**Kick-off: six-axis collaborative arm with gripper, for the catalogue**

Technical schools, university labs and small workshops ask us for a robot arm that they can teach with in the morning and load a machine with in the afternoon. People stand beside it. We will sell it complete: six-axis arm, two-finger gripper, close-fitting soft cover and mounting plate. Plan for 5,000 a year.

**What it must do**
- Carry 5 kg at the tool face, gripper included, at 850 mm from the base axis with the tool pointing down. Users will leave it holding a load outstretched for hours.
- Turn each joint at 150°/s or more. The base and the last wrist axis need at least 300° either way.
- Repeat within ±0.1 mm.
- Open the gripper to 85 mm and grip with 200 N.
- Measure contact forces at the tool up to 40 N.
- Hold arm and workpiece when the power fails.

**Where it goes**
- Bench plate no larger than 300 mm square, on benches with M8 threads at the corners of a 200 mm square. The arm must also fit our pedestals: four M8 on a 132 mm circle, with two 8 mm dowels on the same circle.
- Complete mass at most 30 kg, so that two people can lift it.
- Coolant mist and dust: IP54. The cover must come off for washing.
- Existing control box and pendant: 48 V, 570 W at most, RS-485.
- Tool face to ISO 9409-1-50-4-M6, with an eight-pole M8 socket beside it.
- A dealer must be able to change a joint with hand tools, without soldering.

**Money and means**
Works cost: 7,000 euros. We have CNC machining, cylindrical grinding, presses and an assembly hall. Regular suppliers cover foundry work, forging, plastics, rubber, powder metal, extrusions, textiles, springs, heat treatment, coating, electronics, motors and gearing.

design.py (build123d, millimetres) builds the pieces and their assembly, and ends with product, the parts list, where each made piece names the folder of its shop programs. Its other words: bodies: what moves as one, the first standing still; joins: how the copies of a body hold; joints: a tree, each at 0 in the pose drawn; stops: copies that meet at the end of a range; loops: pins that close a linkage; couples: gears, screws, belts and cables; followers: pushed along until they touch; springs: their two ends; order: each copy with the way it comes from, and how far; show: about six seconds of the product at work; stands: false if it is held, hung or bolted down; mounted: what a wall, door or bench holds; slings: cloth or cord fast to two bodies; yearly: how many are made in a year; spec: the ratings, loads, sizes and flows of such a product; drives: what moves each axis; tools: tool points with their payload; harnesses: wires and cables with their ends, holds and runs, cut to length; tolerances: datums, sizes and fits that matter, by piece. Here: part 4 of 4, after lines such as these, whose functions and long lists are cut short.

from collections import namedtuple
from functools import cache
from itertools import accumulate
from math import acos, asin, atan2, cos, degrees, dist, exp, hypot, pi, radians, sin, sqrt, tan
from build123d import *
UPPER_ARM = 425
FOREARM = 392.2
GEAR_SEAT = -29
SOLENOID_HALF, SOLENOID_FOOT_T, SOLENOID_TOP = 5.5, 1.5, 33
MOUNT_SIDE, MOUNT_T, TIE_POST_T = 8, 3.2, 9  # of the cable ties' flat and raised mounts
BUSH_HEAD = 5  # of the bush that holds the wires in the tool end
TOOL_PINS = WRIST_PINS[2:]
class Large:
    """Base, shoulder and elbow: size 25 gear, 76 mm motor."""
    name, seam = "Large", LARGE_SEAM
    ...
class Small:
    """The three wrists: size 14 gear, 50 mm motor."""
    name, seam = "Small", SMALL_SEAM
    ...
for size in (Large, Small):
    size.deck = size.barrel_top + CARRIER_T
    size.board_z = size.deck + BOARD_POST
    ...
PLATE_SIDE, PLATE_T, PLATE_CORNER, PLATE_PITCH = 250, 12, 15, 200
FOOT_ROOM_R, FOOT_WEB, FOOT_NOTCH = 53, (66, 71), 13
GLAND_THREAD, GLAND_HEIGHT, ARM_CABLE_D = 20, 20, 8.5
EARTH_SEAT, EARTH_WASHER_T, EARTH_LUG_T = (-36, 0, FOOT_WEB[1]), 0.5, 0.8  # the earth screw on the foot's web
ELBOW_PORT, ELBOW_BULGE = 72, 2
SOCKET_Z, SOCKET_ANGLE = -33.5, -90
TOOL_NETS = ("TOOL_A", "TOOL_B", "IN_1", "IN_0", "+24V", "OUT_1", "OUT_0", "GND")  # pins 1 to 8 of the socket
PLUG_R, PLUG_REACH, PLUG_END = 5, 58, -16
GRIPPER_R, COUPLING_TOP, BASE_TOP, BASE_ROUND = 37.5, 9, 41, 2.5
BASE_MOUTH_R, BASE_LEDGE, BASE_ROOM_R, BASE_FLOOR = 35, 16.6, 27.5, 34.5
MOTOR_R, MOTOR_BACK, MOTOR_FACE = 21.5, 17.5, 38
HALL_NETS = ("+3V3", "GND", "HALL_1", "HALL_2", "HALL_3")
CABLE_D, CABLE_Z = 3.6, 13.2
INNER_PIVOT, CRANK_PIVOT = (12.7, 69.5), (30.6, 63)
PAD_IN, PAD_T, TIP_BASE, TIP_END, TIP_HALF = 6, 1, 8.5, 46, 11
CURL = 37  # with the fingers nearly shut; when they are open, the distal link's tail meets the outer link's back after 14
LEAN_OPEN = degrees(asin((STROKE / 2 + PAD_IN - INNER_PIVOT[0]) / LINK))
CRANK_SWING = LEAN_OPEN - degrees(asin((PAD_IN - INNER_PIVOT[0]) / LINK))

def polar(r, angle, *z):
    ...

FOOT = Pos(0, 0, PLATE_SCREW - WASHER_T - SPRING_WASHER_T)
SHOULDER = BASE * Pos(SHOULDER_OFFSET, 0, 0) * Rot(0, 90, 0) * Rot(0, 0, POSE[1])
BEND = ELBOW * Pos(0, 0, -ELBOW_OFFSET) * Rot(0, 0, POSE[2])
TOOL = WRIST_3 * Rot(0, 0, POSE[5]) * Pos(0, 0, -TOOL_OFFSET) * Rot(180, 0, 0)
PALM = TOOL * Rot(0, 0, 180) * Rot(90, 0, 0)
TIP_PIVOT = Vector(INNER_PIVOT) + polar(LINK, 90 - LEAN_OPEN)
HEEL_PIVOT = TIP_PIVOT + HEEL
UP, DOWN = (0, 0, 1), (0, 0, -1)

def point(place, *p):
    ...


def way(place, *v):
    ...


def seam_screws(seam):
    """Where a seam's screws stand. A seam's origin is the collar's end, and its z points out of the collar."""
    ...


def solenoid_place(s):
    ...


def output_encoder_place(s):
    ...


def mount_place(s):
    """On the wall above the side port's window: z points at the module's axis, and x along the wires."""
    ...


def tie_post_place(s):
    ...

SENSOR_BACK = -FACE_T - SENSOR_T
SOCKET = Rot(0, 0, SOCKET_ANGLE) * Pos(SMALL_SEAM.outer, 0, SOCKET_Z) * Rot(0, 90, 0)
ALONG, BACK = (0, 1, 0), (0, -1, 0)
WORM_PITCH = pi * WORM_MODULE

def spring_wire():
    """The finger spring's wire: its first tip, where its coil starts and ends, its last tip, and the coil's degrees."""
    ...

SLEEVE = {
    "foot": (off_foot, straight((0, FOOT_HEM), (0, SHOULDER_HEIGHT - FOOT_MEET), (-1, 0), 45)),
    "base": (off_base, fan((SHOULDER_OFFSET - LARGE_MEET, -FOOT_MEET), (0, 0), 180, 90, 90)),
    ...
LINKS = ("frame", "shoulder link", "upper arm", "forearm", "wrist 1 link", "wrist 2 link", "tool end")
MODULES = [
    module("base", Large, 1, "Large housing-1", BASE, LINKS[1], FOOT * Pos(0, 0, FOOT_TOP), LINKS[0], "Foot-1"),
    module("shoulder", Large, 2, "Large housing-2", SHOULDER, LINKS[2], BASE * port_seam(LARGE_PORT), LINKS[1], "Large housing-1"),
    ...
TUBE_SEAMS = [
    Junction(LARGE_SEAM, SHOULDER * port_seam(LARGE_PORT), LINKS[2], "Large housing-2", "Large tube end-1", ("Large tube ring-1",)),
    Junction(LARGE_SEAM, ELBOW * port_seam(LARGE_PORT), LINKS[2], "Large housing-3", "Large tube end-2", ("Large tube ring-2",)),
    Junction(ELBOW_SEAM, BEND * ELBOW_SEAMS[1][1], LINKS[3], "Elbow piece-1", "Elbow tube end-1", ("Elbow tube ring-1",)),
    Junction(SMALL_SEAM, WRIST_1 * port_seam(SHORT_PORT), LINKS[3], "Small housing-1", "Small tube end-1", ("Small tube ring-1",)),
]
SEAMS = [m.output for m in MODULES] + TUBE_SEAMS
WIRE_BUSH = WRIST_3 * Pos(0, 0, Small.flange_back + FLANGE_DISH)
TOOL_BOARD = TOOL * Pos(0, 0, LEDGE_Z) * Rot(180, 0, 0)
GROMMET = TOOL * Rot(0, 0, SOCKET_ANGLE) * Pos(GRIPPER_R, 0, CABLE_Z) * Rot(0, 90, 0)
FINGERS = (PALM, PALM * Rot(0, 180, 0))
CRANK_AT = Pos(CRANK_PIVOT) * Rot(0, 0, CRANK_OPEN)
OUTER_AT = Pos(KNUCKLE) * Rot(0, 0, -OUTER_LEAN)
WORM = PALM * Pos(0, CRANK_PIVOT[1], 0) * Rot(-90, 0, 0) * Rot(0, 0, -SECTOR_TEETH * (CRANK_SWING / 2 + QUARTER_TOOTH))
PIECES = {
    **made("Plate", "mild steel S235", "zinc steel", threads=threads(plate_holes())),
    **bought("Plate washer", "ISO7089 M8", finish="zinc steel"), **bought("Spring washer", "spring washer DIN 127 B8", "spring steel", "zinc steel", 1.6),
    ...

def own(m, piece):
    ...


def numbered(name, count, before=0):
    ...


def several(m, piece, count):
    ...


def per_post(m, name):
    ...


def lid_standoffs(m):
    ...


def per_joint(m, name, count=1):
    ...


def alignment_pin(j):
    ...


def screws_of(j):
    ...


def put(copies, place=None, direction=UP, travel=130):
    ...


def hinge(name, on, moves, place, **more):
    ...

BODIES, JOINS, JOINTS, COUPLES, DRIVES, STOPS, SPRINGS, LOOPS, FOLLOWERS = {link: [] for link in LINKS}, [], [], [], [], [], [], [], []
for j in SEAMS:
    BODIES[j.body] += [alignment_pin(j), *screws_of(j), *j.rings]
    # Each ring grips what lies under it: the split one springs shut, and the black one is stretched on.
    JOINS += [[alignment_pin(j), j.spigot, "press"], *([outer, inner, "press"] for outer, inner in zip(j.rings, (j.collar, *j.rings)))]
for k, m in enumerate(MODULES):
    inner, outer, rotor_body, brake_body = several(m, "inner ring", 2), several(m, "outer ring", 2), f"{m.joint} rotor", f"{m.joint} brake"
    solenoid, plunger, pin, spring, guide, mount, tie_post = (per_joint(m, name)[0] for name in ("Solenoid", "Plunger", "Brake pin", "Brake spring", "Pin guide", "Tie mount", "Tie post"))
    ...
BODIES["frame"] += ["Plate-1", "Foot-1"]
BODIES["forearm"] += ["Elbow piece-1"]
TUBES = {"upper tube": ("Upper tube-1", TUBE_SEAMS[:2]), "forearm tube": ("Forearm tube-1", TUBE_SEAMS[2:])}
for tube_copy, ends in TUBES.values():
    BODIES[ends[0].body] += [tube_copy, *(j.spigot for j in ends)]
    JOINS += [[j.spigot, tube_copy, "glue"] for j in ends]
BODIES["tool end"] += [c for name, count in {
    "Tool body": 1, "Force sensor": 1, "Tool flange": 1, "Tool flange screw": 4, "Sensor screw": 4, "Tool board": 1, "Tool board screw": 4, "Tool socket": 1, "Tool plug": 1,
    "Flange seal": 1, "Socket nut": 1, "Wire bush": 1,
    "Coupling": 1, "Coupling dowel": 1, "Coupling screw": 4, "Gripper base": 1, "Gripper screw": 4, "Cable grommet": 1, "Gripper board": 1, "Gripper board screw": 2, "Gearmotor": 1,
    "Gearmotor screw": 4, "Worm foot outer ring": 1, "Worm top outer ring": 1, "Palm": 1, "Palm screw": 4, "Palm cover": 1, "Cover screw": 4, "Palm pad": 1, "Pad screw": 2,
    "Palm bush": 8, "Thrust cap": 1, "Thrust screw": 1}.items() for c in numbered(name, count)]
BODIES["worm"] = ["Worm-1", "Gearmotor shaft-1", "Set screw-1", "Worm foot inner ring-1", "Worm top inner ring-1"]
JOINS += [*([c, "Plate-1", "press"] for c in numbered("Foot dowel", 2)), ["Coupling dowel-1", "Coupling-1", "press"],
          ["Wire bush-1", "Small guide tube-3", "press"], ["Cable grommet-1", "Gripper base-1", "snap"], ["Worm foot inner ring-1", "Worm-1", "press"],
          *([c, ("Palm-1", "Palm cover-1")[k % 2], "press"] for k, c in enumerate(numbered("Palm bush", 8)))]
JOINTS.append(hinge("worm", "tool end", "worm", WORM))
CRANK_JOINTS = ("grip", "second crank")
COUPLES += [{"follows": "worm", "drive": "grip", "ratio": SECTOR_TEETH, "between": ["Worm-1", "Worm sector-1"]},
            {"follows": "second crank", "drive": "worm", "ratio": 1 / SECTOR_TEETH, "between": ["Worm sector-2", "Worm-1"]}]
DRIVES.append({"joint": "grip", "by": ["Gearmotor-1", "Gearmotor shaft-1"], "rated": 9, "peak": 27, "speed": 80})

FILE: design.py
for n, (finger, crank_joint) in enumerate(zip(FINGERS, CRANK_JOINTS), 1):
    crank, outer, inner, distal = (f"{name}-{n}" for name in ("Crank", "Outer link", "Inner link", "Distal link"))
    pins, bushes = (numbered(name, 3, 3 * n - 3) for name in ("Link pin", "Link bush"))
    keys, stubs, dowels, screws = (numbered(name, 2, 2 * n - 2) for name in ("Sector pin", "Stub pin", "Fingertip dowel", "Fingertip screw"))
    pressed = {crank: [f"Crank pin-{n}", bushes[0], *keys], outer: [f"Stop pin-{n}", *pins[:2]], inner: [pins[2], *stubs], distal: bushes[1:]}
    BODIES |= {f"crank {n}": [crank, f"Worm sector-{n}", *pressed[crank]], f"outer link {n}": [outer, *pressed[outer]], f"inner link {n}": [inner, *pressed[inner]],
               f"fingertip {n}": [distal, *pressed[distal], *dowels, *screws, *(f"{name}-{n}" for name in ("Fingertip", "Finger pad", "Finger spring"))]}
    JOINS += [*([c, link, "press"] for link, copies in pressed.items() for c in copies), *([c, f"Worm sector-{n}", "press"] for c in keys), [f"Finger pad-{n}", f"Fingertip-{n}", "glue"]]
    JOINTS += [hinge(crank_joint, "tool end", f"crank {n}", finger * CRANK_AT, range=[0, round(CRANK_SWING - 0.1, 1)]),
               hinge(f"curl {n}", f"crank {n}", f"outer link {n}", finger * OUTER_AT, range=[-CURL, 0]),
               hinge(f"inner link {n}", "tool end", f"inner link {n}", finger * Pos(INNER_PIVOT)),
               hinge(f"fingertip {n}", f"inner link {n}", f"fingertip {n}", finger * Pos(TIP_PIVOT))]
    LOOPS.append({"between": [f"outer link {n}", f"fingertip {n}"], "at": point(finger * Pos(HEEL_PIVOT)), "axis": way(finger, *UP)})
    FOLLOWERS.append({"joint": f"curl {n}", "between": [f"Stop pin-{n}", crank], "toward": 1})
    SPRINGS.append({"copy": f"Finger spring-{n}", "from": [f"outer link {n}", point(finger, *(HEEL_PIVOT + spring_wire()[0]))], "to": [f"fingertip {n}", point(finger, *(HEEL_PIVOT + spring_wire()[3]))]})

for link, body in zip(SLEEVE, LINKS):
    BODIES[body] += [f"Sleeve {link} left-1", f"Sleeve {link} right-1"]
    JOINS.append([f"Sleeve {link} left-1", f"Sleeve {link} right-1", "sew"])
TAPES = dict(zip(list(SLEEVE)[1:], [*numbered("Arm tape", 3), *numbered("Wrist tape", 2), "Cuff tape-1"]))
SLINGS = [list(row) for row in zip(TAPES.values(), LINKS, LINKS[1:])]
for before, link, (tape, inner_body, outer_body) in zip(SLEEVE, TAPES, SLINGS):
    BODIES[outer_body if tape.startswith("Wrist") else inner_body].append(tape)  # a wrist tape's crease turns with the outer link
    JOINS += [[tape, f"Sleeve {name} {side}-1", "sew"] for name in (before, link) for side in ("left", "right")]


def shaft_bearing(m, k):
    return [several(m, f"{part} ring", 2)[k] for part in ("inner", "outer")]


def shaft_group(m):
    """The shaft is pressed into its front bearing while the inner ring stands on a sleeve. The outer ring later slides into the housing."""
    return {"group": f"{m.joint} shaft", "steps": [put(shaft_bearing(m, 0)), put(own(m, "shaft"), m.place, UP, 60)]}


def carrier_group(m):
    """It is then pressed onto the shaft by the bearing's inner ring, through the carrier's lip."""
    return {"group": f"{m.joint} carrier", "steps": [put(own(m, "carrier")), put(shaft_bearing(m, 1), m.place, DOWN, 20), {"put": [own(m, "bore clip")], "in_place": "wound"}]}


def module_group(m):
    """A joint is built and run in on the bench: the motor and the brake from the lid's side, the gear from the output's."""
    above, below = (lambda copies: put(copies, m.place)), (lambda copies: put(copies, m.place, DOWN, 60))
    spacers, linings = several(m, "brake spacer", 2), several(m, "friction washer", 2)
    return {"group": m.joint, "steps": [
        put(m.housing), below(own(m, "shaft seal")),
        *map(above, (own(m, "stator"), own(m, "preload washer"), f"@{m.joint} shaft", own(m, "rotor"), f"@{m.joint} carrier", per_post(m, "Board standoff"))),
        {"put": [own(m, "shaft clip")], "in_place": "wound"},
        # While the gear's screws are tightened, a ground sleeve in the nose seal's seat centres it on the shaft's nose: within 0.012, of the 0.02 that the wave generator allows.
        *map(below, (own(m, "wave generator"), [own(m, p) for p in ("flexspline", "output bearing", "ring gear")], several(m, "gear screw", m.size.gear_bolts), own(m, "nose seal"),
                     own(m, "flange"), several(m, "flange screw", m.size.seam.count))),
        put(alignment_pin(m.output), m.output.place, (1, 0, 0), 20),
        *map(above, (spacers[0], linings[0], own(m, "brake star"), linings[1], spacers[1], own(m, "wave spring"), own(m, "lock ring"), own(m, "motor encoder"),
                     per_joint(m, "Guide dowel", 2), per_joint(m, "Pin guide"), f"@{m.joint} solenoid", per_joint(m, "Solenoid screw", 2), own(m, "guide tube"), own(m, "board"),
                     per_post(m, "Plate standoff"), own(m, "output encoder"))),
        # The output encoder is set on a feeler over its reader; the cover plate centres itself on the guide tube's bearing.
        put(per_joint(m, "Encoder screw"), m.place * output_encoder_place(m.size), (1, 0, 0), 70),
        *map(above, ([own(m, "steady inner ring"), own(m, "steady outer ring")], own(m, "cover plate"), lid_standoffs(m), per_joint(m, "Tie post") + per_joint(m, "Tie mount"))),
        *([below("Wire bush-1")] if m is MODULES[-1] else [])]}


def solenoid_group(m):
    return {"group": f"{m.joint} solenoid", "steps": [put([c for name in ("Solenoid", "Plunger", "Brake spring") for c in per_joint(m, name)]), put(per_joint(m, "Brake pin"), m.place, DOWN, 15)]}


def close_seam(j, comes, direction):
    """What comes is slid into or over the seam; then its screws go in with thread locker, the split ring is opened over them, and the black ring is stretched on."""
    return [put(comes, j.place, direction, 40), *(put(name, j.place * p, UP, 25) for name, p in zip(screws_of(j), seam_screws(j.seam))),
            *({"put": [name], "in_place": "opened"} for name in j.rings)]


def finger_groups(n):
    finger, (pins, bushes) = FINGERS[n - 1], (numbered(name, 3, 3 * n - 3) for name in ("Link pin", "Link bush"))
    across, along = (lambda copies: put(copies, finger, UP, 40)), (lambda copies: put(copies, finger, ALONG, 50))
    return [{"group": f"crank {n}", "steps": [put(f"Crank-{n}"), put(f"Worm sector-{n}", finger * CRANK_AT, (-1, 0, 0), 30),
                                              across([f"Crank pin-{n}", bushes[0], *numbered("Sector pin", 2, 2 * n - 2)])]},
            {"group": f"fingertip {n}", "steps": [put(f"Distal link-{n}"), put(f"Finger spring-{n}", finger, BACK, 20), across(bushes[1:]), along(numbered("Fingertip dowel", 2, 2 * n - 2)),
                                                  along(f"Fingertip-{n}"), along(numbered("Fingertip screw", 2, 2 * n - 2)), put(f"Finger pad-{n}", finger, (-1, 0, 0), 20)]}]


def finger_steps(n):
    finger, pins, stubs = FINGERS[n - 1], numbered("Link pin", 3, 3 * n - 3), numbered("Stub pin", 2, 2 * n - 2)
    return [put(f"Inner link-{n}", finger, polar(1, 90 - LEAN_OPEN, 0), 60), put(stubs[0], finger, DOWN, 30), put(stubs[1], finger, UP, 30),
            put(f"@fingertip {n}", finger, polar(1, 90 - LEAN_OPEN, 0), 40), put(f"Outer link-{n}", finger, (1, 0, 0), 40), put([*pins, f"Stop pin-{n}"], finger, UP, 50)]


def pull_on(*links):
    # The panels are drawn on link by link, and the cuff last, once the gripper is plugged in
    return [{"put": [c], "in_place": "threaded"} for link in links for c in (TAPES.get(link), f"Sleeve {link} right-1", f"Sleeve {link} left-1") if c]


TOOL_GROUP = {"group": "tool", "steps": [
    put("Tool flange-1"), {"put": ["Flange seal-1"], "in_place": "opened"},
    *(put(c, TOOL, DOWN, 60) for c in ("Force sensor-1", numbered("Tool flange screw", 4), "Tool body-1", numbered("Sensor screw", 4), "Tool board-1", numbered("Tool board screw", 4))),
    *(put(c, TOOL * SOCKET, UP, 20) for c in ("Tool socket-1", "Socket nut-1"))]}
# The worm is pressed into its foot bearing while the inner ring stands on a sleeve. Both then slide onto the gear motor's shaft and into the base.
WORM_GROUP = {"group": "worm shaft", "steps": [put(["Worm foot inner ring-1", "Worm foot outer ring-1"]), put("Worm-1", TOOL, UP, 20)]}
PALM_GROUP = {"group": "palm", "steps": [
    put("Palm-1"), *(put(c, TOOL, DOWN, 60) for c in ("Thrust cap-1", ["Worm top inner ring-1", "Worm top outer ring-1"])),
    *(put(c, PALM, UP, 60) for c in (numbered("Palm bush", 8)[::2], "@crank 1", "@crank 2", "@palm cover", numbered("Cover screw", 4)))]}
GRIPPER_GROUP = {"group": "gripper", "steps": [
    put("Gripper base-1"), put(["Gearmotor-1", "Gearmotor shaft-1"], TOOL, DOWN, 60),
    *(put(c, TOOL, UP, 60) for c in (numbered("Gearmotor screw", 4), "@worm shaft")), put("Set screw-1", WORM, (1, 0, 0), 50),
    # The palm is screwed down over the worm, with both cranks held open in a jig.
    {**put("@palm", TOOL, UP, 50), "lead": WORM_PITCH, "at": point(WORM)}, put(numbered("Palm screw", 4), TOOL, DOWN, 60),
    *(put(c, TOOL, UP, 60) for c in ("Thrust screw-1", "Palm pad-1", numbered("Pad screw", 2))),
    *(put(c, TOOL, DOWN, 60) for c in ("Gripper board-1", numbered("Gripper board screw", 2))), put("Cable grommet-1", GROMMET, UP, 20),
    *finger_steps(1), *finger_steps(2)]}
ORDER = [
    *map(solenoid_group, MODULES), *map(shaft_group, MODULES), *map(carrier_group, MODULES), *map(module_group, MODULES), TOOL_GROUP, *finger_groups(1), *finger_groups(2),
    {"group": "palm cover", "steps": [put("Palm cover-1"), put(numbered("Palm bush", 8)[1::2], PALM, DOWN, 20)]}, WORM_GROUP, PALM_GROUP, GRIPPER_GROUP,
    {"group": "coupling", "steps": [put("Coupling-1"), put("Coupling dowel-1", TOOL, DOWN, 20)]},
    {"group": "foot", "steps": [put("Foot-1"), put("Cable gland-1", FOOT, DOWN, 80), put("Earth washer-1", FOOT), put("Earth screw-1", FOOT)]},
    *({"group": name, "steps": [put(tube_copy), *(put(j.spigot, j.place, DOWN, 30) for j in ends), put([alignment_pin(j) for j in ends], ends[0].place, (1, 0, 0), 20)]}
      for name, (tube_copy, ends) in TUBES.items()),
    put("Plate-1"), *(put(c, FOOT) for c in (numbered("Plate washer", 4), numbered("Spring washer", 4), numbered("Plate screw", 4), numbered("Foot dowel", 2), "@foot", numbered("Foot screw", 4))),
    *close_seam(SEAMS[0], "@base", UP), *close_seam(SEAMS[1], "@shoulder", UP), *close_seam(TUBE_SEAMS[0], "@upper tube", UP), *close_seam(TUBE_SEAMS[1], "@elbow", DOWN),
    *close_seam(SEAMS[2], "Elbow piece-1", DOWN), *close_seam(TUBE_SEAMS[2], "@forearm tube", UP), *close_seam(TUBE_SEAMS[3], "@wrist 1", DOWN),
    *close_seam(SEAMS[3], "@wrist 2", DOWN), *close_seam(SEAMS[4], "@wrist 3", DOWN), *close_seam(SEAMS[5], "@tool", DOWN),
    *(put(c, m.place, UP, 60) for m in MODULES for c in (own(m, "gasket"), own(m, "lid"), per_post(m, "Lid screw"))),
    *pull_on(*list(SLEEVE)[:-1]),
    *(put(c, TOOL, UP, 60) for c in ("@coupling", numbered("Coupling screw", 4), "@gripper", numbered("Gripper screw", 4))),
    put("Tool plug-1", TOOL * SOCKET, UP, 20),
    *pull_on("tool"),
]


# ---------------------------------------------------------------- wiring
# +48V comes from the control box through a slow 10 A fuse and the arm's cable (9.5 A with one large joint at full output, 12 A for seconds), and runs from board to board
# with the RS-485 bus: on three AWG22 a pole up to wrist 1 (12 A), and from there on two AWG26 (4 A), behind the 3 A fuse of each wrist's board.
# The box also takes up what the joints give back as they brake.
# The box ties GND to PE. The cable's screen ends in the gland, and its earth core under the foot's earth screw. Two PE wires run with the supply, and each board bonds them
# to its housing through a plated screw hole, so that no bearing carries a fault, and a chafed wire or winding opens the fuse before it.
# The stop button is on the control box's pendant: the drives slow down, then this rail is cut, and the springs drop all six brake pins.
# A drive board makes +5V (0.2 A) for its two readers, which face the encoder rings without a cable, and from that +3V3 (0.06 A). Its bridge feeds the motor at J3
# (large 12 A, small 3 A at peak). Two switches in series, one for each channel, feed the solenoid at J4 behind a 0.5 A fuse: 0.5 A for 50 ms to draw the pin, and a quarter of that to hold it.
# The tool board makes +24V for the M8 socket at J3, behind a 1 A fuse, and +3V3 for the force sensor at J2.
# Each of the socket's two outputs sinks 0.5 A through a switch that limits its own current and heat, and has a flyback diode.
# The gripper board takes +24V and its bus from that socket, feeds the gear motor at J3, and reads its Hall sensors at J2.
# A full grip is 4 A in the standing motor's 1.1 ohm: 18 W, or 0.8 A from the socket.
# A joint leaves the bench with its wires threaded, tied and tested, and is changed as a whole: their free end plugs into its neighbour's J2.
def lead(copy, place, at_point, out):
    return {"on": copy, "by": "lead", "at": point(place, *at_point), "out": way(place, *out)}


def socket_of(board, ref, **more):
    return {"board": board, "ref": ref, **more}


def harness(name, after, start, end, length, path, wires, cover=None):
    return {"name": name, "after": after, "ends": {"a": start, "b": end}, "runs": [{"via": ["a", length, *path, "b"], **({"cover": cover} if cover else {})}],
            "wires": [[net, f"a.{pin}", f"b.{pin}", kind, amps] for pin, (net, kind, amps) in enumerate(wires, 1)]}


def through(place, *points):
    return [point(place, *p) for p in points]


def motor_leads(m):
    s, large = m.size, m.size is Large
    turned_to, gap, z = m.place * Rot(0, 0, s.motor_angle), (s.flat_r + s.bore) / 2, s.stack[1] + 2.5
    return harness(f"{m.joint} motor", own(m, "stator"), lead(own(m, "stator"), turned_to, (s.stator_r - 2, 0, z), (1, 0, 0)), socket_of(own(m, "board"), "J3", after=own(m, "board")),
                   LEAD_LENGTHS[s.name][0], through(turned_to, (gap, 0, z + 8), (gap, 0, s.cover_z + 5)),
                   [(phase, f"AWG{18 if large else 24} silicone {colour}", 9 if large else 1.5) for phase, colour in zip("UVW", PHASE_COLOURS)])


def brake_leads(m):
    return harness(f"{m.joint} brake", own(m, "board"), lead(per_joint(m, "Solenoid")[0], m.place * solenoid_place(m.size), (3, SOLENOID_HALF, 30), ALONG), socket_of(own(m, "board"), "J4"),
                   LEAD_LENGTHS[m.size.name][1], [], [("+48V_BRAKE", "AWG28 silicone red", 0.13), ("BRAKE", "AWG28 silicone black", 0.13)])


# One side of a joint's wires: their end and its pins, their hold, the free length between the two, and the points beyond the hold
Side = namedtuple("Side", "end pins hold length far")
LINK_COLOURS = {"+48V": "red", "GND": "black", "BUS_A": "white", "BUS_B": "orange", "PE": "green-yellow"}


def keying(s):
    return {"keyed": "J1 and J2 are wired alike"} if s.shaft_pins == s.port_pins else {}


def by_shaft(m):
    """A board's J1, the tie on the cover plate, and the way down the hollow shaft."""
    s, post = m.size, m.place * tie_post_place(m.size)
    return Side(socket_of(own(m, "board"), "J1", fitted_in_place=True, **keying(s)), s.shaft_pins,
                {"tie": per_joint(m, "Tie post")[0], "at": point(post, 0, 0, TIE_POST_T + s.bundle / 2), "along": way(post, -1, 0, 0)}, TIE_LENGTHS[s.name][0],
                through(m.place, *((0, 0, z) for z in (s.cover_z + 3, s.deck, GEAR_SEAT, s.flange_back))))


def by_port(m, bundle, after, height=0):
    """A board's J2, the tie on the housing's wall, and the way out of the side port, at a height over its axis."""
    s, mount = m.size, m.place * mount_place(m.size)
    return Side(socket_of(own(m, "board"), "J2", after=after, **keying(s)), s.port_pins,
                {"tie": per_joint(m, "Tie mount")[0], "at": point(mount, 0, 0, MOUNT_T + bundle / 2), "along": way(mount, -1, 0, 0), "after": after}, TIE_LENGTHS[s.name][1],
                through(m.place, (s.radius, 0, height)))


def link_cores(first, last, amps):
    """Net, pin, pin, colour and amps of each wire between two plugs; the wires of a pole share its current."""
    cores = []
    for net, colour in LINK_COLOURS.items():
        pins = list(zip(*([pin for pin, name in enumerate(plug, 1) if name.startswith(net)] for plug in (first, last))))
        cores += [[net if first[a - 1] == net else f"{first[a - 1]}>{net}", a, b, colour, round(amps / len(pins), 2) if net in ("+48V", "GND") else 0.05] for a, b in pins]
    return cores


def link_wires(start, end, cores, s):
    return [[net, f"{start}.{a}", f"{end}.{b}", f"{s.wire} PTFE flex {colour}", amps] for net, a, b, colour, amps in cores]


def twisted(*runs):
    return [{"via": run, "cover": "twisted"} for run in runs]


def link(name, after, s, a, b, length, amps, between=()):
    """The twist of a joint stays between the two holds, and never reaches a crimp."""
    return {"name": name, "after": after, "ends": {"a": a.end, "b": b.end}, "holds": {"first": a.hold, "second": b.hold}, "wires": link_wires("a", "b", link_cores(a.pins, b.pins, amps), s),
            "runs": twisted(["a", a.length, "first", length, *a.far, *between, *b.far[::-1], "second", b.length, "b"])}


def joint_link(name, m, neighbour, length, amps, between=()):
    comes = max(m, neighbour, key=MODULES.index)
    return link(name, per_joint(m, "Tie mount")[0], m.size, by_shaft(m), by_port(neighbour, m.size.bundle, f"@{comes.joint}"), length, amps, between)


def arm_cable(base, length, amps):
    """It comes in through the plate's channel and the gland in the foot, above which its cores go on to the earth screw and the base joint."""
    lying, cores, earth = ARM_CABLE_D / 2 - PLATE_T, link_cores(base.pins, base.pins, amps), len(base.pins) + 1
    return {"name": "Arm cable", "after": "Earth screw-1",
            "ends": {"box": {"by": "open", "at": point(FOOT, 0, PLATE_SIDE / 2, lying), "out": BACK}, "jacket": {"by": "strip", "at": point(FOOT, 0, 0, FOOT_WEB[0]), "along": UP},
                     "earth": {"on": "Earth screw-1", "by": "ring M4", "at": point(FOOT * Pos(EARTH_SEAT), 0, 0, EARTH_WASHER_T), "out": (1, 0, 0), "row": UP},
                     "board": {**base.end, "after": "@base"}},
            "holds": {"gland": {"by": "Cable gland-1", "at": point(FOOT, 0, 0, FOOT_WEB[0] - GLAND_HEIGHT / 2), "along": UP}, "post": {**base.hold, "after": "@base"}},
            "runs": [["box", 165, point(FOOT, 0, FOOT_ROOM_R, lying), "gland", GLAND_HEIGHT / 2, "jacket"], ["jacket", 38, "earth"],
                     *twisted(["jacket", length, point(FOOT, 12, 0, FOOT_WEB[1] + 10), *base.far[::-1], "post", base.length, "board"])],
            "cables": [{"kind": "11x0.34 screened PUR cable, twisted pairs", "d": ARM_CABLE_D, "from": "box", "to": "jacket",
                        "cores": [[net, str(a), str(b), *rest] for net, a, b, *rest in [*cores, ["PE", earth, earth, "green-yellow 1 mm2", 0.05]]]}],
            "wires": [*link_wires("jacket", "board", cores, Large), ["PE", f"jacket.{earth}", "earth.1", "1 mm2 flex green-yellow"]]}


TIE_LENGTHS = {"Large": (35, 34), "Small": (30, 28)}  # from J1, from J2
LEAD_LENGTHS = {"Large": (78, 25), "Small": (65, 22)}  # motor, brake
PHASE_COLOURS = ("yellow", "green", "blue")
CORE_COLOURS = ("white", "brown", "green", "yellow", "grey", "pink", "blue", "red")  # DIN 47100
GRIPPER_CORES = [["+24V", "5", "1", "red", 0.8], ["GND", "8", "2", "black", 0.8], ["TOOL_A", "1", "3", "white", 0.05], ["TOOL_B", "2", "4", "brown", 0.05]]
J1, J2, J3, J4, J5, J6 = MODULES
HARNESSES = [
    *map(motor_leads, MODULES), *map(brake_leads, MODULES),
    arm_cable(by_shaft(J1), 200, 9.5),
    joint_link("Shoulder to base", J2, J1, 205, 9.5),
    link("Upper arm", "@elbow", Large, *(by_port(m, Large.bundle, "@elbow", Large.window_z) for m in (J2, J3)), 400, 9.5, through(SHOULDER, (UPPER_ARM / 2, 0, 0))),
    joint_link("Forearm", J3, J4, 585, 4, through(BEND, (15, 0, 15), (ELBOW_PORT, 0, 0), (FOREARM / 2, 0, 0))),
    joint_link("Wrist 1 to 2", J4, J5, 195, 2.5),
    joint_link("Wrist 2 to 3", J5, J6, 160, 1.9),
    link("Wrist 3 to tool", "Wire bush-1", Small, by_shaft(J6)._replace(far=by_shaft(J6).far[:-1]),
         Side(socket_of("Tool board-1", "J1"), TOOL_PINS, {"by": "Wire bush-1", "at": point(WIRE_BUSH, 0, 0, 1.5 - BUSH_HEAD), "along": way(WIRE_BUSH, *DOWN)}, 58, []), 122, 0.6),
    harness("Force sensor", "Tool board-1", lead("Force sensor-1", TOOL, (0, 0, SENSOR_BACK), DOWN), socket_of("Tool board-1", "J2"), 30, through(TOOL_BOARD, (-1, 0, 1)),
            [(net, f"AWG28 silicone {colour}", 0.05) for net, colour in zip(("+3V3", "GND", "SENSOR_TX", "SENSOR_RX"), CORE_COLOURS)]),
    harness("Tool socket", "Tool socket-1", lead("Tool socket-1", TOOL * SOCKET, (0, 0, -4.5), DOWN), socket_of("Tool board-1", "J3", fitted_in_place=True), 45, through(TOOL_BOARD, (6, 12, 7)),
            [(net, f"AWG28 silicone {colour}", 0.8 if net in ("+24V", "GND") else 0.5 if net.startswith("OUT") else 0.05) for net, colour in zip(TOOL_NETS, CORE_COLOURS)]),

    harness("Gripper motor", "Gripper board-1", lead("Gearmotor-1", TOOL, polar(MOTOR_R, 125, MOTOR_BACK + 10), polar(1, 85, 0)), socket_of("Gripper board-1", "J3"), 55,
            through(TOOL, (-4, BASE_ROOM_R - 2.5, MOTOR_BACK), (-4, 14, COUPLING_TOP)),
            [(phase, f"AWG24 silicone {colour}", 1.4) for phase, colour in zip("UVW", PHASE_COLOURS)]),
    harness("Gripper sensors", "Gripper board-1", lead("Gearmotor-1", TOOL, polar(MOTOR_R, 50, MOTOR_BACK + 10), polar(1, 90, 0)), socket_of("Gripper board-1", "J2"), 25,
            through(TOOL, (7, BASE_ROOM_R - 3.5, MOTOR_BACK)), [(net, f"AWG28 silicone {colour}", 0.02) for net, colour in zip(HALL_NETS, CORE_COLOURS)]),
    {"name": "Gripper cable", "after": "Cable grommet-1",
     "ends": {"plug": {"on": "Tool socket-1", "drawn": "Tool plug-1", "by": "M8 8", "at": point(TOOL, *polar(PLUG_REACH - PLUG_R, SOCKET_ANGLE, PLUG_END)), "out": way(TOOL, *UP),
                       "after": "Tool plug-1"},
              "jacket": {"by": "strip", "body": "tool end", "at": point(GROMMET, 0, 0, -5), "along": way(GROMMET, *DOWN)},
              "board": socket_of("Gripper board-1", "J1", fitted_in_place=True)},
     "holds": {"grommet": {"by": "Cable grommet-1", "at": point(GROMMET, 0, 0, -1), "along": way(GROMMET, *DOWN)}},
     "runs": [["plug", 42, "grommet", 4, "jacket", 9, "board"]],
     "cables": [{"kind": "4x0.14 cable", "d": CABLE_D, "from": "plug", "to": "jacket", "cores": GRIPPER_CORES}],
     "wires": [[net, f"jacket.{pin}", f"board.{pin}", f"AWG26 flex {colour}", amps] for net, _, pin, colour, amps in GRIPPER_CORES]},
]

product = {
    "name": "Six-axis collaborative arm in a sleeve, with a two-finger gripper",
    "yearly": 5000,
    "pieces": PIECES, "bodies": BODIES, "joins": JOINS, "joints": JOINTS, "couples": COUPLES, "loops": LOOPS, "stops": STOPS, "springs": SPRINGS, "followers": FOLLOWERS,
    "slings": SLINGS, "drives": DRIVES, "harnesses": HARNESSES, "order": ORDER,
    # Crank and sector stand on one mandrel in a jig, which clocks the sector by a tooth gap. Their two pin holes are made there, and they stay a pair.
    "tolerances": {"together": [["Crank", "Worm sector"]]},
    "tools": [{"on": "Palm-1", "at": point(PALM, 0, TIP_PIVOT.Y + (TIP_BASE + TIP_END) / 2), "payload_kg": 5}],
    "stands": False, "mounted": ["Plate-1", *numbered("Plate screw", 4)],
    "show": [
        {"move": {"base": -40, "shoulder": 55, "elbow": -10, "wrist 1": 20, "wrist 2": 13, "wrist 3": 45}, "seconds": 1.6},
        {"move": {"grip": 36}, "seconds": 0.8},
        {"move": {"base": 20, "shoulder": 25, "elbow": -25, "wrist 1": -25, "wrist 2": -25, "wrist 3": 0}, "seconds": 1.2},
        {"move": {"base": 70, "shoulder": 60, "elbow": -20, "wrist 1": 15, "wrist 2": 13, "wrist 3": -90}, "seconds": 1.2},
        {"move": {"grip": 0}, "seconds": 0.8},
        {"move": {"base": 0, "shoulder": 0, "elbow": 0, "wrist 1": 0, "wrist 2": 0, "wrist 3": 0}, "seconds": 1.6},
    ],
    "spec": {"grams": 26100, "volts": 48, "watts": 570, "ip": 54, "mates": [["Tool flange-1", "PCD 50"], ["Foot-1", "PCD 132"]]},
}
